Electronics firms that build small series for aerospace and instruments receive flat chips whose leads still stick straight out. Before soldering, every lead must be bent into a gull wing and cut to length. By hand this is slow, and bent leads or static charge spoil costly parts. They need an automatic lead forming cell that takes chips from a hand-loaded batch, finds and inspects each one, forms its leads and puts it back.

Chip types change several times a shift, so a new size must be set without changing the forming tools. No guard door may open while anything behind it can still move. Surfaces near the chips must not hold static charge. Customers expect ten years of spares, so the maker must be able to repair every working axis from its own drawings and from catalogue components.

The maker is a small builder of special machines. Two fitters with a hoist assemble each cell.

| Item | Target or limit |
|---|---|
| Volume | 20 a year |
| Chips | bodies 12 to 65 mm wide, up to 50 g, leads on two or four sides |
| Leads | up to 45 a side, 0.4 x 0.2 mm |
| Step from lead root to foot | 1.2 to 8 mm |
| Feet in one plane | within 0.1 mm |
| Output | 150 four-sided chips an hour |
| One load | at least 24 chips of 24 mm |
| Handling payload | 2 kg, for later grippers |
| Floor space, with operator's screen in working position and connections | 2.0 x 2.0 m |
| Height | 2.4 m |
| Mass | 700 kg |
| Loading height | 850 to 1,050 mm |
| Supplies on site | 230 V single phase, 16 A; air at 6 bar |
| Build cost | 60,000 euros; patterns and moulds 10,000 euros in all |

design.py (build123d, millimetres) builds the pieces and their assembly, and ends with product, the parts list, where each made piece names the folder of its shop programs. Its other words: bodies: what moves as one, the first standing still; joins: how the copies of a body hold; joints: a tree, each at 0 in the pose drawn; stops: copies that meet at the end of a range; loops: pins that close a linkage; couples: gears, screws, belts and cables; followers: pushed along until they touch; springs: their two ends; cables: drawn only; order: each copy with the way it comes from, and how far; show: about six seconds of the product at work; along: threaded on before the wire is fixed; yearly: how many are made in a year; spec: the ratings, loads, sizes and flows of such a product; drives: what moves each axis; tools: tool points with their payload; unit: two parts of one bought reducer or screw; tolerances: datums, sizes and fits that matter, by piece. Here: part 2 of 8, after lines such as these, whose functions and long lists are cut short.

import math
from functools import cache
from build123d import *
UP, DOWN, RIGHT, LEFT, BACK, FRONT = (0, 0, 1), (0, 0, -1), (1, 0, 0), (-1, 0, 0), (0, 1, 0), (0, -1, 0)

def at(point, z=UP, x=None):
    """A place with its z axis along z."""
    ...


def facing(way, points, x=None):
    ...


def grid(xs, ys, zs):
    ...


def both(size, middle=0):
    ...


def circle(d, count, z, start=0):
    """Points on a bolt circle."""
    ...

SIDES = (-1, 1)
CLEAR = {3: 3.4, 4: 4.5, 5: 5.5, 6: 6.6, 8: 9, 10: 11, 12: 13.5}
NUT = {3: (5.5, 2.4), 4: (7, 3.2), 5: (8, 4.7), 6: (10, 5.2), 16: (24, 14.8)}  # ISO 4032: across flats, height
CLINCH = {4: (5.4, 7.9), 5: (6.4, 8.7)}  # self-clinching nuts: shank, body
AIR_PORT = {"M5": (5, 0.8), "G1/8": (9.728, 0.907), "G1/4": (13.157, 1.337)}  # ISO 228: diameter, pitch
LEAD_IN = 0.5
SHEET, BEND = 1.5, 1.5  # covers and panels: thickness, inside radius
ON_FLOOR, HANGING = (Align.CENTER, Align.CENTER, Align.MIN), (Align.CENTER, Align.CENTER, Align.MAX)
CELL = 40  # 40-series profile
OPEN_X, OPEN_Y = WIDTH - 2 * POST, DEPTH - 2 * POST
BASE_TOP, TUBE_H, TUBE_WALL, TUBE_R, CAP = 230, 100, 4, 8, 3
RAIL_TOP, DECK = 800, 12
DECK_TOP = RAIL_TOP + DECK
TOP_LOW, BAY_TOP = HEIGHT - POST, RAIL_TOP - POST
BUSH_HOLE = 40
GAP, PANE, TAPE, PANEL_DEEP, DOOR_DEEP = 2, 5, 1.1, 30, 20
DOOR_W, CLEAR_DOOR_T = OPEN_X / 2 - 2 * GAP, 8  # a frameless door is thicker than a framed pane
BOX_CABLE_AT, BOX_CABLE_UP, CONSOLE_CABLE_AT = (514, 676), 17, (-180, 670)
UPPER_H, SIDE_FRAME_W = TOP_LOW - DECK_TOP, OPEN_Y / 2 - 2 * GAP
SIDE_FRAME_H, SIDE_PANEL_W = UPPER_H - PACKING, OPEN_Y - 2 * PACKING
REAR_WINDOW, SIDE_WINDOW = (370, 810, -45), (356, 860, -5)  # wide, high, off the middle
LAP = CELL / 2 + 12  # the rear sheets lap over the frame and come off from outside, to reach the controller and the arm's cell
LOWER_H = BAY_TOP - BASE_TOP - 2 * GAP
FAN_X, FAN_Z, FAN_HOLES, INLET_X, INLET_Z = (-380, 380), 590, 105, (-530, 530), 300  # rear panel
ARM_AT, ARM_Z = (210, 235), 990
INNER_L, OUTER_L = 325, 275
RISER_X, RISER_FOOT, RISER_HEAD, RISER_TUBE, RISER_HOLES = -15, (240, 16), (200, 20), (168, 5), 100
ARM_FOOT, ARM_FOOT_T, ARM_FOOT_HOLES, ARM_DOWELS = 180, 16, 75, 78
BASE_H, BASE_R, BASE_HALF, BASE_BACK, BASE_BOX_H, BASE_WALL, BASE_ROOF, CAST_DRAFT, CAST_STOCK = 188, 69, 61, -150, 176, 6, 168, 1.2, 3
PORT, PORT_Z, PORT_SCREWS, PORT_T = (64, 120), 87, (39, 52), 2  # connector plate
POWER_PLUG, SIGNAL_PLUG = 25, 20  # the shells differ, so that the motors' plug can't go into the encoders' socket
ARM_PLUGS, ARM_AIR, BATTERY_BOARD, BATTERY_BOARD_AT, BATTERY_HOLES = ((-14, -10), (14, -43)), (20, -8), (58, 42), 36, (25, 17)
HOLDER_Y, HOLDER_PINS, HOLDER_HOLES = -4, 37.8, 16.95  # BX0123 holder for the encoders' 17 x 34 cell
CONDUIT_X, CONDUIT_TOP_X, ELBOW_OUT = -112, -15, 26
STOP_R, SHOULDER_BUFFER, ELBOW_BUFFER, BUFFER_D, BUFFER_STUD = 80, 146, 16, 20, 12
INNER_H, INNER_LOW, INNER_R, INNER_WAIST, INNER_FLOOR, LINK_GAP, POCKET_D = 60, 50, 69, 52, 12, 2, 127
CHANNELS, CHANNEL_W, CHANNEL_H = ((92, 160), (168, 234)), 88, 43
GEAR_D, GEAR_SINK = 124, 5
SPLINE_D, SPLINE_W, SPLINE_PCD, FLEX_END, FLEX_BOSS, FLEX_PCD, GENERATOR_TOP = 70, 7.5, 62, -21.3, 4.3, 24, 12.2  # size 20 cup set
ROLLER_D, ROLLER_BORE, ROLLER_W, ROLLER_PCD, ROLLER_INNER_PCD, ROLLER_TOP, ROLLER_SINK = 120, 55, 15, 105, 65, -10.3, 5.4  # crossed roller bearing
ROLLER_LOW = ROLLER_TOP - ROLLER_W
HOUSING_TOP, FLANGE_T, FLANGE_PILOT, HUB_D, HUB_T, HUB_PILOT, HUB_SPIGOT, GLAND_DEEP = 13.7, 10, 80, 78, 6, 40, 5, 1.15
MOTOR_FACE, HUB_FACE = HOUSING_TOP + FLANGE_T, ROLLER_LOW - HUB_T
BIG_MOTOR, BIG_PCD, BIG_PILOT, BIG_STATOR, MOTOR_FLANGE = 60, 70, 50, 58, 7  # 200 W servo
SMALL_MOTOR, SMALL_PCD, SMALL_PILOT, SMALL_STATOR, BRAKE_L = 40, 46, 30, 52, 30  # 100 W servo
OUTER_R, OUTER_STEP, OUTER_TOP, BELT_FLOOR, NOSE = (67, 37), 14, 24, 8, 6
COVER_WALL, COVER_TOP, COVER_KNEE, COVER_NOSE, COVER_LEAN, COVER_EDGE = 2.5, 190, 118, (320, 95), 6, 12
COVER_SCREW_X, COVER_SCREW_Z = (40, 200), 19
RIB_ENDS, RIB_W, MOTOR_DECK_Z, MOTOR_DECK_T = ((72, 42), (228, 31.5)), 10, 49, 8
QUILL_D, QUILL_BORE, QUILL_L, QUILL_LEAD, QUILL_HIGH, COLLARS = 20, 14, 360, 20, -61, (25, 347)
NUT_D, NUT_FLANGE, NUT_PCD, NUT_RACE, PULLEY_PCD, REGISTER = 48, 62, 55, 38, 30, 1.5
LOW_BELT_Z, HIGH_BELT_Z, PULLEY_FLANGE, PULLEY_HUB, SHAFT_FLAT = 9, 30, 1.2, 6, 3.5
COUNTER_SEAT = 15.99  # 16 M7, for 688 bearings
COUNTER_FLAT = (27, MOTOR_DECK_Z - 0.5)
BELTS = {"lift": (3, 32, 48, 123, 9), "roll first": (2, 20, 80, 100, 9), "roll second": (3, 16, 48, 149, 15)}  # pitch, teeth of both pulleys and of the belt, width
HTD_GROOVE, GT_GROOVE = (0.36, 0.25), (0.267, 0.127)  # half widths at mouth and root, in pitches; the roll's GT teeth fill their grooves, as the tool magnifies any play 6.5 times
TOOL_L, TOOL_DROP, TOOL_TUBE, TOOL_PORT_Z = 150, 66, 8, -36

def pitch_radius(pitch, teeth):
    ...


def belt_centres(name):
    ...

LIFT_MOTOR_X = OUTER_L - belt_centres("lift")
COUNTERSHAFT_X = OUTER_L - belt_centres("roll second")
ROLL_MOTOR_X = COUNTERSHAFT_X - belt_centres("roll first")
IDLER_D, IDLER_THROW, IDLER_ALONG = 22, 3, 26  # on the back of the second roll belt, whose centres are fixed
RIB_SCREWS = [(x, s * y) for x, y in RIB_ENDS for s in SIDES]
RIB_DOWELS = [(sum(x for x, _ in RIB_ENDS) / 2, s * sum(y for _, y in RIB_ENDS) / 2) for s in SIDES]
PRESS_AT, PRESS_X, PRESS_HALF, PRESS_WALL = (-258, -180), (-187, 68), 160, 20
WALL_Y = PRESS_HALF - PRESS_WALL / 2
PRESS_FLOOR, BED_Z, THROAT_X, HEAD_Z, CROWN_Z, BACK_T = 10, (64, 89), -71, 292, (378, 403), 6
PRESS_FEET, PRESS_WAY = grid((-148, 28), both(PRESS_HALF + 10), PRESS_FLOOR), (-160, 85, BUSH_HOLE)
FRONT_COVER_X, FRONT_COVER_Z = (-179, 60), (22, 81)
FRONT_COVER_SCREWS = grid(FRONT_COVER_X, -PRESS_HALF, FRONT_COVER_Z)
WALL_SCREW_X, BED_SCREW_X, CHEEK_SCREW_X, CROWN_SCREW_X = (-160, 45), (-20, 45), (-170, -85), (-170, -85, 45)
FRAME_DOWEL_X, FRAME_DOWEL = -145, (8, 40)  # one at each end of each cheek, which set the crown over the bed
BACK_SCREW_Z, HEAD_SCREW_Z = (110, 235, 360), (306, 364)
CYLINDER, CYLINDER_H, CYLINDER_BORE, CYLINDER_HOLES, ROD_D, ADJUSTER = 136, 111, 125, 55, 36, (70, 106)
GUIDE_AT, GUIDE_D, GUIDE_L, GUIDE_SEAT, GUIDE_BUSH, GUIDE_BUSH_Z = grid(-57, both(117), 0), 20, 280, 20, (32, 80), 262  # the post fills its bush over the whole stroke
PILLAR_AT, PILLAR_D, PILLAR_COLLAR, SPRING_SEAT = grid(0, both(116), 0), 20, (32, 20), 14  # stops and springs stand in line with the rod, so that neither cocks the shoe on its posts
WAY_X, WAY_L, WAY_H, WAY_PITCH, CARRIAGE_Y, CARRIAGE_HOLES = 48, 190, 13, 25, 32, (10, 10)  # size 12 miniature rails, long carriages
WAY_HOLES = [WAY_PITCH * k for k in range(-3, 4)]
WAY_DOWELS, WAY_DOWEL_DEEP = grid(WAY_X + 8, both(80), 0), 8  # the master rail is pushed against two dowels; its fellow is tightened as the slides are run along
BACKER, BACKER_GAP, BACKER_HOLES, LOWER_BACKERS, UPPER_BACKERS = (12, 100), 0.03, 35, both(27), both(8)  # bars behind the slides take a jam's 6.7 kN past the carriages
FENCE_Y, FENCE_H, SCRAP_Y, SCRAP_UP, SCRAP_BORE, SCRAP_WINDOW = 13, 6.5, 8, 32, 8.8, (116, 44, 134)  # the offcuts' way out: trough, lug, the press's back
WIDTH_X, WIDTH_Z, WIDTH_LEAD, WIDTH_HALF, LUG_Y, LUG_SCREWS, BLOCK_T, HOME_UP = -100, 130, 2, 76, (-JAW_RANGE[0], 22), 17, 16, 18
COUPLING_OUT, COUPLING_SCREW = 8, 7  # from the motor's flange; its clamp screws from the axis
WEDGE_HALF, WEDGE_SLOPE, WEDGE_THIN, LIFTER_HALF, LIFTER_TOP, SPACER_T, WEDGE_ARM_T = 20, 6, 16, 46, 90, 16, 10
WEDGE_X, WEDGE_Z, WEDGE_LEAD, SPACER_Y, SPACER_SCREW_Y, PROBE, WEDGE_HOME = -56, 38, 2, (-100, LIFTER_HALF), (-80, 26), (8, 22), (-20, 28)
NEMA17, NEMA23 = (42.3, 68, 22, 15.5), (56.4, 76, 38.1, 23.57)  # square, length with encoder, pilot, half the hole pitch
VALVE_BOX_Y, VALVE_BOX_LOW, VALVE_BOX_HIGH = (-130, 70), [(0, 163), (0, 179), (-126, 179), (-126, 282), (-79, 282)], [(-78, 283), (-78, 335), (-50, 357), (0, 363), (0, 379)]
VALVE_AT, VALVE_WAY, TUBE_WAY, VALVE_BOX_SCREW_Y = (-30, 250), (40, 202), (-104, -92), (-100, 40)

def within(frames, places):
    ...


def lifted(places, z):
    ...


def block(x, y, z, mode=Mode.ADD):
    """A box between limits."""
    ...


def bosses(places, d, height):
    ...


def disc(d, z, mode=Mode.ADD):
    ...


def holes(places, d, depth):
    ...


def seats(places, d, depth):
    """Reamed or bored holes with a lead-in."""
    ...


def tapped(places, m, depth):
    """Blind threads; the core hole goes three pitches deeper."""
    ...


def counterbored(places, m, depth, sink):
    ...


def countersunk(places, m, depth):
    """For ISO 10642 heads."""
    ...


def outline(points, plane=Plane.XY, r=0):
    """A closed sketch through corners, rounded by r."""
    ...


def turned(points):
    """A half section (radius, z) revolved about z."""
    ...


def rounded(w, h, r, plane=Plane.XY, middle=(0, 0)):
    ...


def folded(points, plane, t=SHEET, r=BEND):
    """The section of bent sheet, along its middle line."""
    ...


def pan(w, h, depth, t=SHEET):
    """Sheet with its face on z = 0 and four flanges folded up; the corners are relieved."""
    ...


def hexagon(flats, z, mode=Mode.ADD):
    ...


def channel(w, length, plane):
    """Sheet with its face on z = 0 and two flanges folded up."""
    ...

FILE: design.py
def window_opening(window):
    extrude(rounded(*window[:2], 22, middle=(0, window[2])), SHEET, mode=Mode.SUBTRACT)


@cache
def make_rear_window_frame():
    """x runs along the wall, y upward."""
    with BuildPart() as frame:
        channel(DOOR_W, UPPER_H - 2 * GAP, Plane.XZ)
        block(both(DOOR_W / 2 - 2.5 * SHEET), (-UPPER_H / 2 - DECK - LAP, UPPER_H / 2 + LAP), (0, SHEET))
        window_opening(REAR_WINDOW)
        holes(REAR_FRAME_SCREWS, 6, SHEET)
    return frame.part


@cache
def make_side_window_frame():
    with BuildPart() as frame:
        pan(SIDE_FRAME_W, SIDE_FRAME_H, PANEL_DEEP)
        window_opening(SIDE_WINDOW)
        for side in SIDES:
            holes(facing((0, side, 0), grid(both(SIDE_FRAME_W / 4 + 20), side * SIDE_FRAME_H / 2, CELL / 2)), 6, SHEET)
    return frame.part


@cache
def make_window_tape(window):
    with BuildPart() as tape:
        extrude(rounded(window[0] + 36, window[1] + 36, 10), TAPE)
        extrude(rounded(window[0] + 8, window[1] + 8, 26), TAPE, mode=Mode.SUBTRACT)
    return tape.part


@cache
def make_rear_window():
    with BuildPart() as pane:
        extrude(rounded(REAR_WINDOW[0] + 40, REAR_WINDOW[1] + 40, 10), PANE)
    return pane.part


@cache
def make_side_window():
    with BuildPart() as pane:
        extrude(rounded(SIDE_WINDOW[0] + 40, SIDE_WINDOW[1] + 40, 10), PANE)
    return pane.part


@cache
def make_side_panel():
    with BuildPart() as panel:
        pan(SIDE_PANEL_W, LOWER_H, PANEL_DEEP)
        for side in SIDES:
            holes(facing((side, 0, 0), grid(side * SIDE_PANEL_W / 2, both(LOWER_H / 3), CELL / 2)), 6, SHEET)
        holes([Pos(-CONSOLE_CABLE_AT[0], CONSOLE_CABLE_AT[1] - LOWER_MID, SHEET)], 20.5, SHEET)
        with Locations((0, -120, 0)):
            with GridLocations(70, 16, 4, 6):  # air outlets
                Box(56, 6, SHEET, align=ON_FLOOR, mode=Mode.SUBTRACT)
    return panel.part


@cache
def make_rear_panel():
    middle = (BAY_TOP + BASE_TOP) / 2
    with BuildPart() as panel:
        channel(LOWER_H, OPEN_X - 2 * GAP, Plane.YZ)
        block(both(OPEN_X / 2 + LAP), both(LOWER_H / 2 - 2.5 * SHEET), (0, SHEET))
        holes(REAR_PANEL_SCREWS, 6, SHEET)
        for x in FAN_X:
            holes(facing(UP, grid(both(FAN_HOLES / 2, x), both(FAN_HOLES / 2, FAN_Z - middle), SHEET)), CLEAR[4], SHEET)
            with Locations((x, FAN_Z - middle, 0)):
                with GridLocations(48, 10, 2, 9):
                    Box(44, 6, SHEET, align=ON_FLOOR, mode=Mode.SUBTRACT)
        holes(facing(UP, grid(INLET_X, INLET_Z - middle, SHEET)), 20.5, SHEET)
        holes(AIR_SET_NUTS, CLINCH[4][0], SHEET)
    return panel.part


# Arm: riser and base
@cache
def make_riser_foot():
    size, t = RISER_FOOT
    with BuildPart() as plate:
        extrude(rounded(size, size, 10), t)
        holes(facing(UP, grid(both(RISER_HOLES), both(RISER_HOLES), t)), CLEAR[10], t)
        Hole(15)
    return plate.part


@cache
def make_riser_tube():
    d, wall = RISER_TUBE
    with BuildPart() as tube:
        disc(d, (0, ARM_Z - RISER_HEAD[1] - RISER_FOOT[1] - DECK_TOP))
        Hole(d / 2 - wall)
    return tube.part


@cache
def make_riser_head():
    size, t = RISER_HEAD
    with BuildPart() as plate:
        extrude(rounded(size, size, 10), t)
        holes(facing(UP, grid(both(ARM_FOOT_HOLES), both(ARM_FOOT_HOLES), t)), 8, t)
        holes(facing(UP, grid(both(ARM_DOWELS), ARM_FOOT_HOLES - 20, t)), 6, 12)
        Hole(15)
    return plate.part


def drafted(w, h, r, z, middle=(0, 0), draft=CAST_DRAFT, edge=0):
    """A rounded box that narrows from z[0] to z[1], its far edge rounded by edge."""
    with BuildPart() as box:
        extrude(rounded(w, h, r, Plane.XY.offset(z[0]), middle), z[1] - z[0], taper=draft)
        if edge:
            fillet(box.edges().group_by(Axis.Z)[-1 if z[1] > z[0] else 0], edge)
    return box.part


def cone(r, z, x=0, draft=CAST_DRAFT, edge=0):
    """A barrel that narrows from z[0] to z[1]."""
    with BuildPart() as barrel:
        with Locations(at((x, 0, z[0]), UP if z[1] > z[0] else DOWN)):
            Cone(r, r - abs(z[1] - z[0]) * math.tan(math.radians(draft)), abs(z[1] - z[0]), align=ON_FLOOR)
        if edge:
            fillet(barrel.edges().filter_by(GeomType.CIRCLE).sort_by(Axis.Z)[-1 if z[1] > z[0] else 0], edge)
    return barrel.part


@cache
def base_core(stock):
    """The room inside the base, the connectors' opening and the flat round it."""
    grow = stock * math.tan(math.radians(CAST_DRAFT))
    inside = BASE_BACK + BASE_WALL - 1 - grow
    with BuildPart() as core:
        add(drafted(60, 2 * PORT_SCREWS[0] + 26, 4, (-stock, PORT_Z + PORT[1] / 2 + 13), (BASE_BACK - 15, 0)))
        block((BASE_BACK, 0), both(BASE_R), (-stock, BASE_H), Mode.SUBTRACT)
        extrude(rounded(*PORT, 9, Plane.YZ.offset(BASE_BACK), (0, PORT_Z)), 12)
        add(cone(BASE_R - BASE_WALL + grow, (-stock, BASE_ROOF), edge=3))
        add(drafted(-inside, 2 * (BASE_HALF - BASE_WALL + grow), 10 + grow, (-stock, BASE_ROOF - 2), (inside / 2, 0), edge=4))
        for x, y in SHOULDER_BUFFERS:  # bosses for the stops' threads
            add(Pos(0, y, 0) * cone(11, (BASE_ROOF + 1, BASE_BOX_H - 24), x, 3, 3), mode=Mode.SUBTRACT)
    return core.part


@cache
def base_casting(stock):
    """The base as it is poured, with stock under its foot and on its top."""
    grow = stock * math.tan(math.radians(CAST_DRAFT))
    back = BASE_BACK - 7
    with BuildPart() as casting:
        add(cone(BASE_R + grow, (-stock, BASE_H + stock)))
        add(drafted(-back, 2 * (BASE_HALF + grow), 14 + grow, (-stock, BASE_BOX_H + stock), (back / 2, 0)))
        add(drafted(ARM_FOOT + 2 * grow, ARM_FOOT + 2 * grow, 14 + grow, (-stock, ARM_FOOT_T), (RISER_X, 0), edge=3))
        root = [e for e in casting.edges().filter_by_position(Axis.Z, ARM_FOOT_T - 0.01, ARM_FOOT_T + 0.01) if abs((e @ 0.5).Y) < BASE_R + 1 and BASE_BACK / 2 < (e @ 0.5).X < BASE_R and e.length > 20]
        fillet(root, 2.5)
        add(base_core(stock), mode=Mode.SUBTRACT)
    return casting.part


def polar(r, angle):
    return r * math.cos(math.radians(angle)), r * math.sin(math.radians(angle))


@cache
def make_arm_base():
    with BuildPart() as base:
        add(base_casting(CAST_STOCK))
        block(both(200), both(200), (-10, 0), Mode.SUBTRACT)
        block(both(200), both(200), (BASE_H, BASE_H + 10), Mode.SUBTRACT)
        with BuildSketch(Plane.XY.offset(BASE_BOX_H)) as top:  # the back's top is faced round the barrel
            Rectangle(400, 400)
            Circle(BASE_R - 3, mode=Mode.SUBTRACT)
        extrude(top.sketch, 20, mode=Mode.SUBTRACT)
        holes([Pos(0, 0, BASE_H)], GEAR_D, GEAR_SINK)
        holes([Pos(0, 0, BASE_H)], 86, BASE_H - BASE_ROOF + 1)
        holes(facing(UP, circle(ROLLER_PCD, 8, BASE_H - GEAR_SINK, 22.5)), 5, BASE_H - BASE_ROOF)
        tapped(on(SHOULDER_BUFFERS, BASE_BOX_H), 8, BUFFER_STUD + 2)
        holes([Pos(CONDUIT_X, 0, BASE_BOX_H)], 25.5, 12)
        counterbored(facing(UP, grid(both(ARM_FOOT_HOLES, RISER_X), both(ARM_FOOT_HOLES), ARM_FOOT_T)), 8, ARM_FOOT_T, 2)
        holes(facing(DOWN, grid(RISER_X + ARM_FOOT_HOLES - 20, both(ARM_DOWELS), 0)), 6.02, 10)
        holes(facing(LEFT, grid(BASE_BACK, both(PORT_SCREWS[0]), both(PORT_SCREWS[1], PORT_Z))), 4, 10)
    return base.part


@cache
def make_connector_plate():
    with BuildPart() as plate:
        extrude(rounded(2 * PORT_SCREWS[0] + 16, PORT[1] + 16, 5), PORT_T)
        holes(facing(UP, grid(both(PORT_SCREWS[0]), both(PORT_SCREWS[1]), PORT_T)), CLEAR[4], PORT_T)
        for p, d in zip(ARM_PLUGS, (POWER_PLUG, SIGNAL_PLUG)):
            holes([Pos(*p, PORT_T)], d + 0.5, PORT_T)
        holes([Pos(*ARM_AIR, PORT_T)], 12.5, PORT_T)
        holes(facing(UP, grid(both(BATTERY_HOLES[0]), both(BATTERY_HOLES[1], BATTERY_BOARD_AT), PORT_T)), 4.2, PORT_T)
    return plate.part


@cache
def make_battery_board():
    with BuildPart() as board:
        extrude(rounded(*BATTERY_BOARD, 2), 1.6)
        holes(facing(UP, grid(both(BATTERY_HOLES[0]), both(BATTERY_HOLES[1]), 1.6) + grid(both(HOLDER_HOLES / 2), HOLDER_Y, 1.6)), 3.2, 1.6)
    return board.part


@cache
def make_arm_connector(d):
    """Keyed panel socket with its angled plug; the cable leaves toward -y."""
    r = d / 2
    with BuildPart() as plug:
        turned([(0, -14), (r, -14), (r, 0), (r + 3, 0), (r + 3, 3), (r + 1, 3), (r + 1, 7), (r + 3, 7), (r + 3, 20), (r + 1, 20), (r + 1, 42), (0, 42)])
        bosses([at((0, 0, 32), FRONT)], 16, 22)
    return plug.part


@cache
def make_stop_buffer(height):
    with BuildPart() as buffer:
        turned([(0, -BUFFER_STUD), (4, -BUFFER_STUD), (4, 0), (BUFFER_D / 2, 0), (BUFFER_D / 2, height - 1), (BUFFER_D / 2 - 1, height), (0, height)])
        hexagon(6, (height - 4, height), Mode.SUBTRACT)
    return buffer.part


@cache
def make_conduit_gland():
    with BuildPart() as gland:
        turned([(10, -15), (12.5, -15), (12.5, 0), (20, 0), (20, 12), (17, 15), (17, 38), (14, 44), (10, 44)])
    return gland.part


@cache
def make_conduit_elbow():
    """The conduit leaves it toward -y."""
    with BuildPart() as elbow:
        turned([(0, -15), (12.5, -15), (12.5, 0), (20, 0), (20, 8), (17, 10), (17, ELBOW_OUT + 10), (11, ELBOW_OUT + 16), (0, ELBOW_OUT + 16)])
        bosses([at((0, 0, ELBOW_OUT), FRONT)], 30, 42)
        holes([at((0, 0, -15), DOWN)], 20, ELBOW_OUT + 25)
        holes([at((0, -42, ELBOW_OUT), FRONT)], 19.5, 42)
    return elbow.part


# Arm: gear units
def motor_section(size, z):
    """A servo's square, its corners cut for the screws."""
    corner = max(0.33 * size, 16)
    with BuildSketch(Plane.XY.offset(z)) as section:
        Rectangle(size, size)
        with GridLocations(size, size, 2, 2):
            RectangleRounded(corner, corner, 0.08 * size, mode=Mode.SUBTRACT)
    return section.sketch


@cache
def make_servo_stator(size, length, pcd, pilot):
    """Its flange seats on z = 0 and the shaft points to -z."""
    with BuildPart() as stator:
        extrude(rounded(size, size, 0.07 * size), MOTOR_FLANGE)
        extrude(motor_section(size, MOTOR_FLANGE), length - MOTOR_FLANGE)
        disc(pilot - 0.02, (-2.5, 0))
        disc(0.5 * size + 1, (9, length - 6), Mode.SUBTRACT)
        Hole(0.1 * size + 0.1)
        holes(facing(UP, circle(pcd, 4 if size == BIG_MOTOR else 2, MOTOR_FLANGE, 45)), CLEAR[4], MOTOR_FLANGE)
    return stator.part


@cache
def make_servo_rotor(size, length, back):
    """back: how far the shaft runs on into brake and encoder."""
    r, end = 0.1 * size, GENERATOR_TOP - MOTOR_FACE
    with BuildPart() as rotor:
        if size == BIG_MOTOR:
            turned([(0, 0), (0, 10 - MOTOR_FACE), (2, 10 - MOTOR_FACE), (2, 0.2 - MOTOR_FACE), (4.49, 0.2 - MOTOR_FACE), (4.49, end), (r, end), (r, 0)])
            block(both(1.5), (2.7, 5), (end - 10, end - 2), Mode.SUBTRACT)  # key seat
        else:
            disc(2 * r - 0.01, (-25, 0))
            block(both(r), (SHAFT_FLAT, r), (-25, -6), Mode.SUBTRACT)
        turned([(0, 0), (r, 0), (r, 10), (size / 4, 10), (size / 4, length - 7), (r, length - 7), (r, length + back), (0, length + back)])
    return rotor.part


@cache
def make_servo_encoder(size):
    height = 10 + size / 5
    with BuildPart() as cap:
        extrude(motor_section(size, 0), height)
        chamfer(cap.edges().group_by(Axis.Z)[-1], 1)
        disc(0.2 * size + 0.2, (0, 9), Mode.SUBTRACT)
        block(both(6), (size / 2, size / 2 + 5), (2, 12))  # keyed socket
    return cap.part


@cache
def make_servo_brake():
    with BuildPart() as brake:
        extrude(motor_section(SMALL_MOTOR, 0), BRAKE_L)
        Hole(0.1 * SMALL_MOTOR + 0.1)
    return brake.part


@cache
def make_shaft_key():
    with BuildPart() as key:
        block(both(1.5), (2.7, 5.7), (GENERATOR_TOP - 10, GENERATOR_TOP - 2))
    return key.part


@cache
def make_circular_spline():
    with BuildPart() as ring:
        disc(SPLINE_D, (0, SPLINE_W))
        chamfer(ring.edges().filter_by(GeomType.CIRCLE), 0.7)
        Hole(25.45)  # the fine teeth are drawn smooth
        holes(facing(UP, circle(SPLINE_PCD, 12, SPLINE_W)), 3.5, SPLINE_W)
    return ring.part


@cache
def make_flexspline():
    low = FLEX_END
    with BuildPart() as cup:
        turned([(8, low), (16, low), (16, low + 0.3), (22.8, low + 0.3), (24.9, low + 2.4), (24.9, -0.6), (25.2, 0), (25.2, SPLINE_W), (24.3, SPLINE_W),
                (24.3, low + 2.7), (22.5, low + 0.9), (16, low + 0.9), (16, low + FLEX_BOSS), (8, low + FLEX_BOSS)])
        holes(facing(UP, circle(FLEX_PCD, 8, low + FLEX_BOSS)), CLEAR[5], FLEX_BOSS)
    return cup.part


@cache
def make_wave_generator():
    top = SPLINE_W - 0.3
    with BuildPart() as plug:
        turned([(4.5, 0), (24.1, 0), (24.1, top), (22.2, top), (22.2, top / 2), (19.4, top / 2), (19.4, top), (10.45, top), (10.45, GENERATOR_TOP), (4.5, GENERATOR_TOP)])
        block(both(1.5), (0, 5.9), (0, GENERATOR_TOP), Mode.SUBTRACT)
    return plug.part


@cache
def make_roller_outer_ring():
    low, mid = ROLLER_LOW, ROLLER_LOW + ROLLER_W / 2
    with BuildPart() as ring:
        turned([(42.75, low), (ROLLER_D / 2, low), (ROLLER_D / 2, ROLLER_TOP - 0.7), (ROLLER_D / 2 - 0.7, ROLLER_TOP), (42.75, ROLLER_TOP), (42.75, mid + 4.2), (46.95, mid), (42.75, mid - 4.2)])
        holes(facing(DOWN, circle(ROLLER_PCD, 8, low, 22.5)), CLEAR[5], ROLLER_W)
        holes(facing(DOWN, circle(ROLLER_PCD, 8, low, 22.5)), 9.5, ROLLER_SINK)
    return ring.part


@cache
def make_roller_inner_ring():
    low, mid = ROLLER_LOW, ROLLER_LOW + ROLLER_W / 2
    with BuildPart() as ring:  # the row of rollers is one ridge
        turned([(ROLLER_BORE / 2, low), (42.25, low), (42.25, mid - 4.45), (46.7, mid), (42.25, mid + 4.45), (42.25, ROLLER_TOP), (ROLLER_BORE / 2, ROLLER_TOP)])
        holes(facing(DOWN, circle(ROLLER_INNER_PCD, 8, low)), 5, ROLLER_W)
    return ring.part


@cache
def make_gear_housing():
    """Seats the bearing below, the circular spline in the middle and the motor flange above; an O-ring lies in a step at each end."""
    r, low, top, c = GEAR_D / 2, ROLLER_TOP, HOUSING_TOP, LEAD_IN
    bearing, spline, pilot = ROLLER_D / 2 + 0.01, SPLINE_D / 2 + 0.01, FLANGE_PILOT / 2 + 0.01
    with BuildPart() as housing:
        turned([(28, 0), (28, low + GLAND_DEEP), (47.5, low + GLAND_DEEP), (47.5, low), (bearing, low), (bearing, low - 2 + c), (bearing + c, low - 2), (r, low - 2), (r, top),
                (pilot + 2, top), (pilot + 2, top - GLAND_DEEP), (pilot, top - GLAND_DEEP), (pilot, top - 3.5), (spline + c, top - 3.5), (spline, top - 3.5 - c), (spline, 0)])
        holes(facing(UP, circle(SPLINE_PCD, 12, 0)), 3, -low)
        holes(facing(UP, circle(ROLLER_PCD, 8, top, 22.5)), CLEAR[5], top - low)
    return housing.part


@cache
def make_motor_flange():
    r, pilot, c, low = GEAR_D / 2 - 0.05, FLANGE_PILOT / 2 - 0.01, LEAD_IN, HOUSING_TOP - 2.8
    bore = BIG_PILOT / 2 + 0.01
    with BuildPart() as flange:
        turned([(bore, low), (pilot - c, low), (pilot, low + c), (pilot, HOUSING_TOP), (r, HOUSING_TOP), (r, MOTOR_FACE - c), (r - c, MOTOR_FACE),
                (bore + 2, MOTOR_FACE), (bore + 2, MOTOR_FACE - GLAND_DEEP), (bore, MOTOR_FACE - GLAND_DEEP)])
        tapped(facing(UP, circle(BIG_PCD, 4, MOTOR_FACE, 45)), 4, 8.5)  # blind, as the grease lies behind them
        holes(facing(UP, circle(ROLLER_PCD, 8, MOTOR_FACE, 22.5)), CLEAR[5], FLANGE_T)
    return flange.part


@cache
def make_output_hub():
    c, pilot, race, boss, end = LEAD_IN, HUB_PILOT / 2 - 0.01, ROLLER_BORE / 2 - 0.01, 7.99, HUB_FACE - HUB_SPIGOT
    with BuildPart() as hub:
        turned([(0, end), (pilot - c, end), (pilot, end + c), (pilot, HUB_FACE), (HUB_D / 2, HUB_FACE), (HUB_D / 2, ROLLER_LOW), (race, ROLLER_LOW), (race, FLEX_END - 1 - c),
                (race - c, FLEX_END - 1), (16, FLEX_END - 1), (16, FLEX_END), (boss, FLEX_END), (boss, FLEX_END + 3 - c), (boss - c, FLEX_END + 3), (0, FLEX_END + 3)])
        tapped(facing(UP, circle(FLEX_PCD, 8, FLEX_END)), 5, 9)  # blind, to keep the grease in; eight M5 at 9 N m hold 147 N m
        holes(facing(UP, circle(ROLLER_INNER_PCD, 8, ROLLER_LOW)), CLEAR[5], HUB_T)
    return hub.part


# Arm: links and cover
def waisted(less, z):
    """The inner link's plan: two round ends and hollow flanks that meet them without a crease."""
    half, r, waist = INNER_L / 2, INNER_R - less, INNER_WAIST - less
    flank = (half ** 2 + waist ** 2 - r ** 2) / (2 * (r - waist))
    x, y = half * r / (r + flank), (waist + flank) * r / (r + flank)
    with BuildSketch(Plane.XY.offset(z)) as plan:
        with BuildLine():
            ThreePointArc((x, y), (-r, 0), (x, -y))
            ThreePointArc((x, -y), (half, -waist), (INNER_L - x, -y))
            ThreePointArc((INNER_L - x, -y), (INNER_L + r, 0), (INNER_L - x, y))
            ThreePointArc((INNER_L - x, y), (half, waist), (x, y))
        make_face()
    return plan.sketch


@cache
def inner_cores(stock):
    """The shoulder's pocket and the two channels under the inner link."""
    return [cone(POCKET_D / 2 - stock + 1, (-stock, INNER_H - INNER_FLOOR - stock), edge=5),
            *[drafted(x[1] - x[0], CHANNEL_W, 10, (-stock, CHANNEL_H), (sum(x) / 2, 0), 2, 4) for x in CHANNELS]]


@cache
def inner_casting(stock):
    """The inner link as it is poured: stock under it, in both pockets and on the elbow's rim."""
    slope = math.tan(math.radians(CAST_DRAFT))
    with BuildPart() as casting:
        loft([waisted(z * slope, z) for z in (-stock, INNER_H + 2)])
        with BuildSketch(Plane.XZ) as crown:
            with BuildLine():
                FilletPolyline((-100, INNER_H), (90, INNER_H), (215, INNER_LOW), (INNER_L + 100, INNER_LOW), radius=300)
                Polyline((INNER_L + 100, INNER_LOW), (INNER_L + 100, 90), (-100, 90), (-100, INNER_H))
            make_face()
        extrude(crown.sketch, 100, both=True, mode=Mode.SUBTRACT)
        fillet([e for e in casting.edges() if e.bounding_box().min.Z > INNER_LOW - 1 and abs(e.start_point().Y + e.end_point().Y) + abs((e @ 0.5).Y) + (abs((e @ 0.5).X - INNER_L / 2) > INNER_L / 2) > 0.5], 5)
        add(cone(INNER_R - 1.6, (INNER_LOW - 8, INNER_H + stock), INNER_L))
        add(cone(POCKET_D / 2 - stock + 1, (INNER_H + stock, INNER_FLOOR + stock), INNER_L, edge=5), mode=Mode.SUBTRACT)
        add(inner_cores(stock), mode=Mode.SUBTRACT)
    return casting.part


@cache
def make_inner_link():
    pockets = (at((0, 0, 0), DOWN), Pos(INNER_L, 0, INNER_H))
    with BuildPart() as link:
        add(inner_casting(CAST_STOCK))
        block((-100, 500), both(100), (-10, 0), Mode.SUBTRACT)
        block((INNER_L - 100, 500), both(100), (INNER_H, INNER_H + 10), Mode.SUBTRACT)
        holes(pockets, POCKET_D, INNER_H - INNER_FLOOR)
        seats(lifted(pockets, INNER_FLOOR - INNER_H), HUB_PILOT + 0.02, HUB_SPIGOT + 0.5)
        counterbored(within([Pos(0, 0, INNER_H), at((INNER_L, 0, 0), DOWN)], facing(UP, circle(ROLLER_INNER_PCD, 8, 0))), 5, INNER_FLOOR, 5.5)
        tapped([at((STOP_R, 0, 0), DOWN)], 8, BUFFER_STUD + 2)
        tapped([Pos(INNER_L, 0, INNER_LOW) * Pos(*polar(STOP_R, 180 + s * ELBOW_BUFFER)) for s in SIDES], 8, BUFFER_STUD + 2)
    return link.part


def tapered(r1, r2, z, x1=0, x2=OUTER_L, y1=0, y2=0):
    """The plan round two circles."""
    length, turn = math.hypot(x2 - x1, y2 - y1), math.degrees(math.atan2(y2 - y1, x2 - x1))
    sin = (r1 - r2) / length
    cos = math.sqrt(1 - sin * sin)
    with BuildSketch(Plane(Pos(x1, y1, z) * Rot(0, 0, turn))) as plan:
        with BuildLine():
            ThreePointArc((r1 * sin, r1 * cos), (-r1, 0), (r1 * sin, -r1 * cos))
            Line((r1 * sin, -r1 * cos), (length + r2 * sin, -r2 * cos))
            ThreePointArc((length + r2 * sin, -r2 * cos), (length + r2, 0), (length + r2 * sin, r2 * cos))
            Line((length + r2 * sin, r2 * cos), (r1 * sin, r1 * cos))
        make_face()
    return plan.sketch


def flank_places(less):
    """The cover's screws, square to the flanks of the outer link."""
    sin = (OUTER_R[0] - OUTER_R[1]) / OUTER_L
    cos = math.sqrt(1 - sin * sin)
    return [at((x + (r := OUTER_R[0] - x * sin - less) * sin, s * r * cos, COVER_SCREW_Z), (sin, s * cos, 0), UP) for x in COVER_SCREW_X for s in SIDES]


@cache
def make_outer_link():
    rebate = COVER_WALL + 0.5
    with BuildPart() as link:  # cut from plate, as 20 a year pay for no die
        extrude(tapered(*OUTER_R, 0), OUTER_STEP)
        extrude(tapered(OUTER_R[0] - rebate, OUTER_R[1] - rebate, OUTER_STEP), OUTER_TOP - OUTER_STEP)
        bosses([at((OUTER_L, 0, 0), DOWN)], NUT_FLANGE + 4, NOSE)
        (x1, y1), (x2, y2) = RIB_ENDS
        for s in SIDES:
            extrude(tapered(RIB_W / 2, RIB_W / 2, OUTER_TOP, x1, x2, s * y1, s * y2), MOTOR_DECK_Z - OUTER_TOP)
        extrude(tapered(26, 26, OUTER_TOP, COUNTERSHAFT_X + 14), BELT_FLOOR - OUTER_TOP, mode=Mode.SUBTRACT)
        holes([Pos(*IDLER_AT, OUTER_TOP)], IDLER_D + 2 * IDLER_THROW + 0.8, OUTER_TOP - BELT_FLOOR)
        countersunk([at((*IDLER_AT, 0), DOWN)], 5, BELT_FLOOR)
        seats([at((0, 0, 0), DOWN)], GEAR_D, GEAR_SINK)
        holes([Pos(0, 0, OUTER_TOP)], 86, OUTER_TOP)
        holes(facing(DOWN, circle(ROLLER_PCD, 8, GEAR_SINK, 22.5)), 5, OUTER_TOP - GEAR_SINK)
        seats([at((OUTER_L, 0, -NOSE), DOWN)], NUT_D + 0.02, NOSE + BELT_FLOOR)
        tapped(within(Pos(OUTER_L, 0, 0), facing(DOWN, circle(NUT_PCD, 4, -NOSE, 45))), 4, 8)
        seats([Pos(COUNTERSHAFT_X, 0, BELT_FLOOR)], COUNTER_SEAT, 5)
        holes([Pos(COUNTERSHAFT_X, 0, BELT_FLOOR)], 13, BELT_FLOOR)
        tapped([at((STOP_R, 0, 0), DOWN)], 8, BUFFER_STUD + 2)
        tapped([Pos(*p, MOTOR_DECK_Z) for p in RIB_SCREWS], 4, 10)
        holes([Pos(*p, MOTOR_DECK_Z) for p in RIB_DOWELS], 4, 9)
        tapped(flank_places(rebate), 4, 7)
    return link.part


def cover_body(less):
    """The cover's skin, or the room inside it."""
    knee, (x, z) = COVER_KNEE, COVER_NOSE
    with BuildPart() as skin:
        levels = ((OUTER_STEP, 0), (COVER_TOP + 1, COVER_LEAN))
        loft([tapered(OUTER_R[0] - less - lean, OUTER_R[1] - less - lean, level) for level, lean in levels])
        with BuildSketch(Plane.XZ) as crown:
            with BuildLine():
                FilletPolyline((-100, COVER_TOP - less), (knee, COVER_TOP - less), (x, z - 1.1 * less), radius=90 - less)
                Polyline((x, z - 1.1 * less), (x, 250), (-100, 250), (-100, COVER_TOP - less))
            make_face()
        extrude(crown.sketch, 100, both=True, mode=Mode.SUBTRACT)
        fillet([e for e in skin.edges() if e.bounding_box().min.Z > z - 10 and abs(e.start_point().Y + e.end_point().Y) + abs((e @ 0.5).Y) + (abs((e @ 0.5).X - OUTER_L / 2) > OUTER_L / 2) > 0.5], COVER_EDGE - less)
    return skin.part


@cache
def make_arm_cover():
    with BuildPart() as cover:
        add(cover_body(0))
        add(cover_body(COVER_WALL), mode=Mode.SUBTRACT)
        holes([Pos(OUTER_L, 0, COVER_TOP)], 38, COVER_TOP - 90)
        holes([Pos(CONDUIT_TOP_X, 0, COVER_TOP)], 25.5, COVER_WALL)
        holes([Pos(CONDUIT_TOP_X + 45, 0, COVER_TOP)], 12.5, COVER_WALL)
        with Locations(*flank_places(COVER_WALL + 0.5)):  # pads that bear on the link, and seats for the heads
            Cylinder(4.8, 4, align=ON_FLOOR)
        holes(flank_places(-1), CLEAR[4], 5)
    return cover.part


@cache
def make_motor_deck():
    t = MOTOR_DECK_T
    (x1, y1), (x2, y2) = RIB_ENDS
    half = [(ROLL_MOTOR_X - 23.5, 24), (x1 - 6, y1 + 6), (x2 + 4, y2 + 4.5), (OUTER_L, NUT_FLANGE / 2)]
    with BuildPart() as deck:
        extrude(outline([(x, -y) for x, y in half] + half[::-1]), t)
        bosses([Pos(OUTER_L, 0, 0)], NUT_FLANGE, t)
        seats([Pos(OUTER_L, 0, t)], NUT_D + 0.02, t)
        holes(within(Pos(OUTER_L, 0, t), facing(UP, circle(NUT_PCD, 4, 0, 45))), 4, t)
        holes([Pos(*p, t) for p in RIB_SCREWS], CLEAR[4], t)
        holes([Pos(*p, t) for p in RIB_DOWELS], 4.02, t)
        seats([at((COUNTERSHAFT_X, 0, 0), DOWN)], COUNTER_SEAT, 5)
        holes([Pos(COUNTERSHAFT_X, 0, t)], 13, t)
        holes([Pos(*IDLER_AT, t)], 6, t)  # a key reaches the idler
        with BuildSketch() as slots:  # the motors slide 1 each way to tighten their belts
            with Locations((LIFT_MOTOR_X, 0), (ROLL_MOTOR_X, 0)):
                SlotCenterToCenter(2, SMALL_PILOT + 0.2)
                with PolarLocations(SMALL_PCD / 2, 2, 45, rotate=False):
                    SlotCenterToCenter(2, CLEAR[4])
        extrude(slots.sketch, t, mode=Mode.SUBTRACT)
        with BuildSketch() as pockets:  # their nuts slide with them and cannot turn, so the screws are tightened from above
            with Locations((LIFT_MOTOR_X, 0), (ROLL_MOTOR_X, 0)):
                with PolarLocations(SMALL_PCD / 2, 2, 45, rotate=False):
                    SlotCenterToCenter(4.5, NUT[4][0] + 0.2)
        extrude(pockets.sketch, NUT[4][1], mode=Mode.SUBTRACT)
    return deck.part


# Arm: quill, belts and tool
@cache
def make_quill():
    with BuildPart() as quill:
        disc(QUILL_D - 0.01, (0, QUILL_L))
        chamfer(quill.edges().filter_by(GeomType.CIRCLE), LEAD_IN)
        Hole(QUILL_BORE / 2)
        holes(facing(UP, circle(QUILL_D + 1, 3, QUILL_L, 60)), 3, QUILL_L - 40)  # spline grooves; the screw's helix is left out
        block(both(6), (-QUILL_D, 1 - QUILL_D / 2), (4, 16), Mode.SUBTRACT)  # the flat that clocks the tool
    return quill.part


@cache
def make_nut_bearing(inside, outside):
    """The flanged outer ring of a turning nut: it seats on z = 0 and its pilot points to -z."""
    with BuildPart() as ring:
        turned([(NUT_RACE / 2 + 0.05, -inside), (NUT_D / 2 - LEAD_IN, -inside), (NUT_D / 2, LEAD_IN - inside), (NUT_D / 2, 0), (NUT_FLANGE / 2, 0), (NUT_FLANGE / 2, 6), (23, 6), (23, outside), (NUT_RACE / 2 + 0.05, outside)])
        holes(facing(UP, circle(NUT_PCD, 4, 6, 45)), CLEAR[4], 6)
    return ring.part


@cache
def make_quill_nut(inside, outside):
    with BuildPart() as nut:
        disc(NUT_RACE, (-inside, outside))
        Hole(QUILL_D / 2 + 0.02)
        holes(facing(DOWN, circle(PULLEY_PCD, 4, -inside)), 3, 9)
    return nut.part


@cache
def make_stop_collar():
    with BuildPart() as collar:
        disc(34, (0, 10))
        chamfer(collar.edges().filter_by(GeomType.CIRCLE), 1)
        Hole(QUILL_D / 2 - 0.005)
        block((0, 20), both(0.75), (0, 10), Mode.SUBTRACT)
    return collar.part


def belt_point(name, s, h):
    """The point s along the belt, clockwise from the top of its first pulley, and h outside the pitch line."""
    pitch, n1, n2, _, _ = BELTS[name]
    r1, r2, c = pitch_radius(pitch, n1), pitch_radius(pitch, n2), belt_centres(name)
    a = math.asin((r1 - r2) / c)
    run, wrap = c * math.cos(a), r2 * (math.pi - 2 * a)
    if s < run:
        return (r1 + h) * math.sin(a) + s * math.cos(a), (r1 + h) * math.cos(a) - s * math.sin(a)
    if s < run + wrap:
        t = math.pi / 2 - a - (s - run) / r2
        return c + (r2 + h) * math.cos(t), (r2 + h) * math.sin(t)
    s -= run + wrap
    if s < run:
        return c + (r2 + h) * math.sin(a) - s * math.cos(a), -(r2 + h) * math.cos(a) - s * math.sin(a)
    t = a - math.pi / 2 - (s - run) / r1
    return (r1 + h) * math.cos(t), (r1 + h) * math.sin(t)


@cache
def make_belt(name):
    pitch, n1, n2, teeth, width = BELTS[name]
    land = -0.11 * pitch
    tooth = ((-0.27, land), (-0.16, land - 0.33 * pitch), (0.16, land - 0.33 * pitch), (0.27, land))
    with BuildPart() as belt:
        extrude(tapered(pitch_radius(pitch, n1) + 0.27 * pitch, pitch_radius(pitch, n2) + 0.27 * pitch, 0, 0, belt_centres(name)), width)
        inside = Face(Wire.make_polygon([belt_point(name, (k + 0.5 + u) * pitch, h) for k in range(teeth) for u, h in tooth]))
        extrude(inside, width, dir=UP, mode=Mode.SUBTRACT)
    return belt.part


@cache
def make_belt_idler():
    """Its screw is z. A key turns the roller up to twice its throw into the belt."""
    with BuildPart() as idler:  # roller and eccentric sleeve are drawn as one
        disc(12, (0, 1))
        bosses([Pos(0, IDLER_THROW, 1)], IDLER_D, 18)
        hexagon(4, (14, 19), Mode.SUBTRACT)
        holes([at((0, 0, 0), DOWN)], 5, 10)
    return idler.part


def pulley_height(name):
    return BELTS[name][4] + 1.3 + 2 * PULLEY_FLANGE


def pulley(name, which):
    """Teeth and flanges, standing on z = 0; its grooves meet the belt's teeth."""
    pitch, teeth, belt = BELTS[name][0], BELTS[name][1 + which], BELTS[name][3]
    r, centre = pitch_radius(pitch, teeth) - 0.127 * pitch, which * belt_centres(name)
    x, y = min((belt_point(name, (k + 0.5) * pitch, 0) for k in range(belt)), key=lambda p: p[0] * (1 - 2 * which))
    phase, step = math.degrees(math.atan2(y, x - centre)), 360 / teeth
    mouth, root = HTD_GROOVE if name == "lift" else GT_GROOVE
    groove = ((-mouth, r), (-root, r - 0.42 * pitch), (root, r - 0.42 * pitch), (mouth, r))  # round flanks are drawn straight
    extrude(Face(Wire.make_polygon([polar(radius, phase + (k + u) * step) for k in range(teeth) for u, radius in groove])), pulley_height(name), dir=UP)
    bosses([Pos(0, 0, 0), Pos(0, 0, pulley_height(name) - PULLEY_FLANGE)], 2 * r + 4, PULLEY_FLANGE)


def pulley_screw(name):
    return at((0, 8, pulley_height(name) + PULLEY_HUB / 2), BACK)


@cache
def make_small_pulley(name):
    with BuildPart() as wheel:
        pulley(name, 0)
        disc(16, (pulley_height(name), pulley_height(name) + PULLEY_HUB))
        Hole(4)
        holes([pulley_screw(name)], 3, 5)
    return wheel.part


@cache
def make_countershaft_wheel():
    name, hub = "roll first", LOW_BELT_Z + pulley_height("roll second") + PULLEY_HUB - HIGH_BELT_Z
    with BuildPart() as wheel:
        pulley(name, 1)
        disc(16, (pulley_height(name), pulley_height(name) + PULLEY_HUB - 0.5))
        disc(10.5, (pulley_height(name), MOTOR_DECK_Z - HIGH_BELT_Z - 0.1))
        disc(18, (0, hub), Mode.SUBTRACT)
        Hole(4)
        holes([pulley_screw(name)], 3, 5)
    return wheel.part


@cache
def make_nut_pulley(name, way):
    """Its screws go in from the face that lies toward way; a register on the other face centres it on the nut."""
    height = pulley_height(name)
    seat = height * (way < 0)
    with BuildPart() as wheel:
        pulley(name, 1)
        disc(NUT_RACE + 6, (seat, seat - way * REGISTER))
        seats([at((0, 0, seat - way * REGISTER), (0, 0, -way))], NUT_RACE + 0.02, REGISTER)
        Hole(QUILL_D / 2 + 0.5)
        counterbored(facing((0, 0, way), circle(PULLEY_PCD, 4, height * (way > 0))), 3, height, height - 8)
    return wheel.part

@cache
def make_countershaft():
    top, r = MOTOR_DECK_Z + 5, 3.995
    with BuildPart() as shaft:
        turned([(0, 3), (r - LEAD_IN, 3), (r, 3 + LEAD_IN), (r, BELT_FLOOR), (5.25, BELT_FLOOR), (5.25, LOW_BELT_Z), (r, LOW_BELT_Z), (r, top - LEAD_IN), (r - LEAD_IN, top), (0, top)])
        block(both(r), (SHAFT_FLAT, r), COUNTER_FLAT, Mode.SUBTRACT)  # for the set screws of both pulleys
    return shaft.part


@cache
def make_tool_holder():
    """z = 0 is the quill's end."""
    r, low = QUILL_D / 2 + 0.01, -TOOL_DROP - 12
    with BuildPart() as holder:
        turned([(0, 0), (r, 0), (r, 20 - LEAD_IN), (r + LEAD_IN, 20), (19, 20), (20, 19), (20, -4), (18, -6), (13, -6), (13, low + 1), (12, low), (0, low)])
        holes([at((0, 0, low), DOWN)], 5, TOOL_PORT_Z + 3 - low)
        holes([at((0, 0, low), DOWN)], 6, 7)
        holes([at((0, -20, 10), FRONT)], 6, 11)
        holes([at((13, 0, -TOOL_DROP), RIGHT)], TOOL_TUBE + 0.05, 10)
        holes([at((13, 0, -TOOL_DROP), RIGHT)], 4, 13)
        holes([at((13, 0, TOOL_PORT_Z), RIGHT)], 13, 2)
        tapped([at((11, 0, TOOL_PORT_Z), RIGHT)], 5, 7)
    return holder.part


@cache
def make_tool_tube():
    with BuildPart() as tube:
        disc(TOOL_TUBE, (3, TOOL_L - 6))
        disc(TOOL_TUBE - 3, (0, TOOL_L), Mode.SUBTRACT)
    return tube.part


@cache
def make_nozzle_block():
    """The cup's axis is z."""
    with BuildPart() as nozzle:
        block((-16, 6), both(6), both(6))
        holes([at((-16, 0, 0), LEFT)], TOOL_TUBE + 0.05, 10)
        holes([at((-16, 0, 0), LEFT)], 3, 16)
        holes([at((0, 0, -6), DOWN)], 5, 5)
        holes([at((0, 0, -6), DOWN)], 4.2, 8)
    return nozzle.part


@cache
def make_cup_fitting():
    with BuildPart() as fitting:
        hexagon(8, (0, 3))
        disc(5, (-4.5, 0))
        disc(3.5, (3, 5.5))
        Hole(0.9)
    return fitting.part


@cache
def make_suction_cup():
    with BuildPart() as cup:
        turned([(1.75, 3), (2.75, 3), (2.75, 6.5), (5, 8.6), (5, 9), (4.4, 9), (0.9, 7), (0.9, 5.5), (1.75, 5.5)])
    return cup.part


# Press: frame
def on(points, z, way=UP):
    return facing(way, [(x, y, z) for x, y, *_ in points])


@cache
def make_press_floor():
    with BuildPart() as plate:
        block(PRESS_X, both(PRESS_HALF + 20), (0, PRESS_FLOOR))
        holes(on(PRESS_FEET, PRESS_FLOOR), CLEAR[8], PRESS_FLOOR)
        countersunk(on(FLOOR_SCREWS, 0, DOWN), 5, PRESS_FLOOR)
        holes(on([WEDGE_STOP], PRESS_FLOOR), 8, PRESS_FLOOR)
        holes(on([PRESS_WAY], PRESS_FLOOR), PRESS_WAY[2], PRESS_FLOOR)
    return plate.part


def press_wall():
    block(PRESS_X, both(PRESS_WALL / 2), (PRESS_FLOOR, BED_Z[0]))
    tapped(facing(DOWN, grid(WALL_SCREW_X, 0, PRESS_FLOOR)), 5, 13)
    tapped(facing(UP, grid(BED_SCREW_X, 0, BED_Z[0])), 8, 16)


@cache
def make_press_front_wall():
    with BuildPart() as wall:
        press_wall()
        seats([at((WEDGE_X, -PRESS_WALL / 2, WEDGE_Z), FRONT)], 16, PRESS_WALL)
        tapped(facing(FRONT, grid(FRONT_COVER_X, -PRESS_WALL / 2, FRONT_COVER_Z[0])), 4, 8)
    return wall.part


@cache
def make_press_front_cover():
    """y is the height in the press."""
    with BuildPart() as cover:
        extrude(rounded(PRESS_X[1] - PRESS_X[0], BED_Z[1] - PRESS_FLOOR - 1, 2, middle=(sum(PRESS_X) / 2, (BED_Z[1] + PRESS_FLOOR + 1) / 2)), SHEET)
        holes([Pos(WEDGE_X, WEDGE_Z, SHEET)], 38, SHEET)
        holes(facing(UP, [(x, z, SHEET) for x, _, z in FRONT_COVER_SCREWS]), CLEAR[4] + 0.5, SHEET)
    return cover.part


@cache
def make_press_rear_wall():
    with BuildPart() as wall:
        press_wall()
        seats([at((WEDGE_X, PRESS_WALL / 2, WEDGE_Z), BACK)], NEMA17[2] + 0.1, PRESS_WALL)
        counterbored(facing(FRONT, grid(both(NEMA17[3], WEDGE_X), -PRESS_WALL / 2, both(NEMA17[3], WEDGE_Z))), 3, PRESS_WALL, 8)
        holes([WEDGE_SWITCH_TAP], 8, PRESS_WALL)
    return wall.part


@cache
def make_wedge_spacer():
    with BuildPart() as spacer:
        block(both(SPACER_T / 2), SPACER_Y, (PRESS_FLOOR, BED_Z[0]))
        tapped(facing(DOWN, grid(0, SPACER_SCREW_Y, PRESS_FLOOR)), 5, 13)
    return spacer.part


@cache
def make_press_bed():
    low, top = BED_Z
    with BuildPart() as bed:
        block(PRESS_X, both(PRESS_HALF), BED_Z)
        extrude(rounded(2 * WEDGE_HALF, 2 * LIFTER_HALF, 7, Plane.XY.offset(low)), top - low, mode=Mode.SUBTRACT)
        counterbored(facing(UP, grid(BED_SCREW_X, both(WALL_Y), top)), 8, top - low, 9)
        counterbored(facing(DOWN, grid(CHEEK_SCREW_X, both(WALL_Y), low)), 10, top - low, 11)
        seats(on(FRAME_DOWELS, low, DOWN), FRAME_DOWEL[0], top - low)
        tapped(facing(FRONT, grid(FRONT_COVER_X, -PRESS_HALF, FRONT_COVER_Z[1])), 4, 8)
        counterbored(on(PILLAR_AT, low, DOWN), 8, top - low, 9)
        counterbored(on(BLOCK_SCREWS, low, DOWN), 6, top - low, 7)
        seats(on(GUIDE_AT, top), GUIDE_D, GUIDE_SEAT)
        holes(on(GUIDE_AT, top), CLEAR[8], top - low)
        tapped(facing(UP, grid(both(WAY_X), WAY_HOLES, top)), 3, 8)
        holes(on(WAY_DOWELS, top), 4, WAY_DOWEL_DEEP)
        tapped(facing(UP, grid(LOWER_BACKERS, both(BACKER_HOLES), top)), 4, 14)
        holes(on([PRESS_WAY], top), PRESS_WAY[2], top - low)
    return bed.part


def cheek():
    """Foot and head are milled parallel, and the pair to one height."""
    (left, right), (dowel, length) = PRESS_X, FRAME_DOWEL
    with BuildSketch(Plane.XZ) as side:
        Polygon((left, BED_Z[1]), (THROAT_X, BED_Z[1]), (THROAT_X, HEAD_Z), (right, HEAD_Z), (right, CROWN_Z[0]), (left, CROWN_Z[0]), align=None)
        fillet(side.vertices().sort_by_distance((THROAT_X, HEAD_Z, 0))[0], 12)
    extrude(side.sketch, PRESS_WALL / 2, both=True)
    tapped(facing(DOWN, grid(CHEEK_SCREW_X, 0, BED_Z[1])), 10, 18)
    tapped(facing(UP, grid(CROWN_SCREW_X, 0, CROWN_Z[0])), 10, 18)
    seats([at((FRAME_DOWEL_X, 0, BED_Z[1]), DOWN), Pos(FRAME_DOWEL_X, 0, CROWN_Z[0])], dowel + 0.02, length - (BED_Z[1] - BED_Z[0]) + 3)
    tapped(facing(LEFT, grid(left, 0, BACK_SCREW_Z)), 4, 8)
    tapped(facing(RIGHT, grid(right, 0, HEAD_SCREW_Z)), 4, 8)


@cache
def make_front_cheek():
    with BuildPart() as part:
        cheek()
    return part.part


@cache
def make_rear_cheek():
    with BuildPart() as part:
        cheek()
        holes([at((WIDTH_X, PRESS_WALL / 2, WIDTH_Z), BACK)], NEMA23[2] + 0.4, PRESS_WALL)
        tapped(facing(BACK, grid(both(NEMA23[3], WIDTH_X), PRESS_WALL / 2, both(NEMA23[3], WIDTH_Z))), 4, 10)
        holes([at((THROAT_X, PRESS_WALL / 2 - COUPLING_OUT - 5, WIDTH_Z + COUPLING_SCREW), RIGHT)], 6, THROAT_X - WIDTH_X)  # a key reaches the coupling's clamp screw
    return part.part


@cache
def make_press_crown():
    low, top = CROWN_Z
    with BuildPart() as crown:
        block(PRESS_X, both(PRESS_HALF), CROWN_Z)
        counterbored(facing(UP, grid(CROWN_SCREW_X, both(WALL_Y), top)), 10, top - low, 11)
        holes(facing(UP, grid(both(CYLINDER_HOLES), both(CYLINDER_HOLES), top)), 10, top - low)
        seats([Pos(0, 0, top)], 50.05, top - low)
        seats(on(FRAME_DOWELS, top), FRAME_DOWEL[0], top - low)
    return crown.part


@cache
def make_head_cover():
    with BuildPart() as cover:
        extrude(rounded(2 * PRESS_HALF, CROWN_Z[1] - HEAD_Z, 2, middle=(0, (CROWN_Z[1] + HEAD_Z) / 2)), SHEET)
        holes(facing(UP, grid(both(WALL_Y), HEAD_SCREW_Z, SHEET)), CLEAR[4] + 0.5, SHEET)
    return cover.part


@cache
def make_press_back():
    """x runs to the rear of the press, y upward; the outer face is z = 0."""
    with BuildPart() as plate:
        extrude(rounded(2 * PRESS_HALF, CROWN_Z[1] - BED_Z[1], 2, middle=(0, (CROWN_Z[1] + BED_Z[1]) / 2)), BACK_T)
        holes(facing(UP, grid(both(WALL_Y), BACK_SCREW_Z, BACK_T)), CLEAR[4] + 0.5, BACK_T)
        holes(facing(UP, [(y, z, BACK_T) for y, z in VALVE_SCREWS + VALVE_BOX_SCREWS]), 4, BACK_T)
        holes([Pos(*VALVE_WAY, BACK_T)], BUSH_HOLE, BACK_T)
        extrude(rounded(*SCRAP_WINDOW[:2], 10, middle=(0, SCRAP_WINDOW[2])), BACK_T, mode=Mode.SUBTRACT)
    return plate.part


def valve_box_strip(points, screw_z):
    """x = 0 is the middle of the flange that lies on the press."""
    middle, half = sum(VALVE_BOX_Y) / 2, (VALVE_BOX_Y[1] - VALVE_BOX_Y[0]) / 2
    extrude(folded(points, Plane.XZ.offset(-middle)), half, both=True)
    holes(facing(RIGHT, grid(SHEET / 2, VALVE_BOX_SCREW_Y, screw_z)), CLEAR[4] + 0.5, SHEET)


@cache
def make_valve_box_tray():
    with BuildPart() as tray:
        valve_box_strip(VALVE_BOX_LOW, VALVE_BOX_SCREWS[0][1])
        holes([Pos(*TUBE_WAY, VALVE_BOX_LOW[-1][1] + SHEET / 2)], 30, SHEET)
    return tray.part


@cache
def make_valve_box_hood():
    with BuildPart() as hood:
        valve_box_strip(VALVE_BOX_HIGH, VALVE_BOX_SCREWS[1][1])
    return hood.part


@cache
def make_valve_box_wall():
    (_, low), (far, _), (_, step), _ = VALVE_BOX_LOW[1:]
    (near, _), (_, knee), (x, z), (_, top), _ = VALVE_BOX_HIGH
    with BuildPart() as wall:
        extrude(outline([(0, low - 1), (0, top + 1), (x - 0.5, z + 1), (near - 1, knee + 0.5), (near - 1, step + 1), (far - 1, step + 1), (far - 1, low - 1)], r=2), SHEET)
    return wall.part


@cache
def make_grommet(hole, bore):
    """For 1.5 mm sheet, which lies on z = 0."""
    with BuildPart() as grommet:
        turned([(bore / 2, -2), (hole / 2 + 2, -2), (hole / 2 + 2, 0), (hole / 2, 0), (hole / 2, SHEET), (hole / 2 + 2, SHEET), (hole / 2 + 2, SHEET + 2), (bore / 2, SHEET + 2)])
    return grommet.part


@cache
def make_solenoid_valve():
    """It lies on z = 0 with its outlets toward +y and its coil toward +x."""
    with BuildPart() as valve:
        block((-38.5, 47.5), both(17.5), (0, 22))
        block((47.5, 80), (-14, 14), (0, 22))
        block((52, 76), (14, 42), (1, 21))  # keyed plug
        holes(VALVE_PORTS, AIR_PORT["G1/4"][0], 10)
        bosses(facing(FRONT, grid(both(19.5), -17.5, 11)), 12, 9)  # silencers
        holes(facing(UP, grid(both(11), -13, 22)), 4.3, 22)
    return valve.part
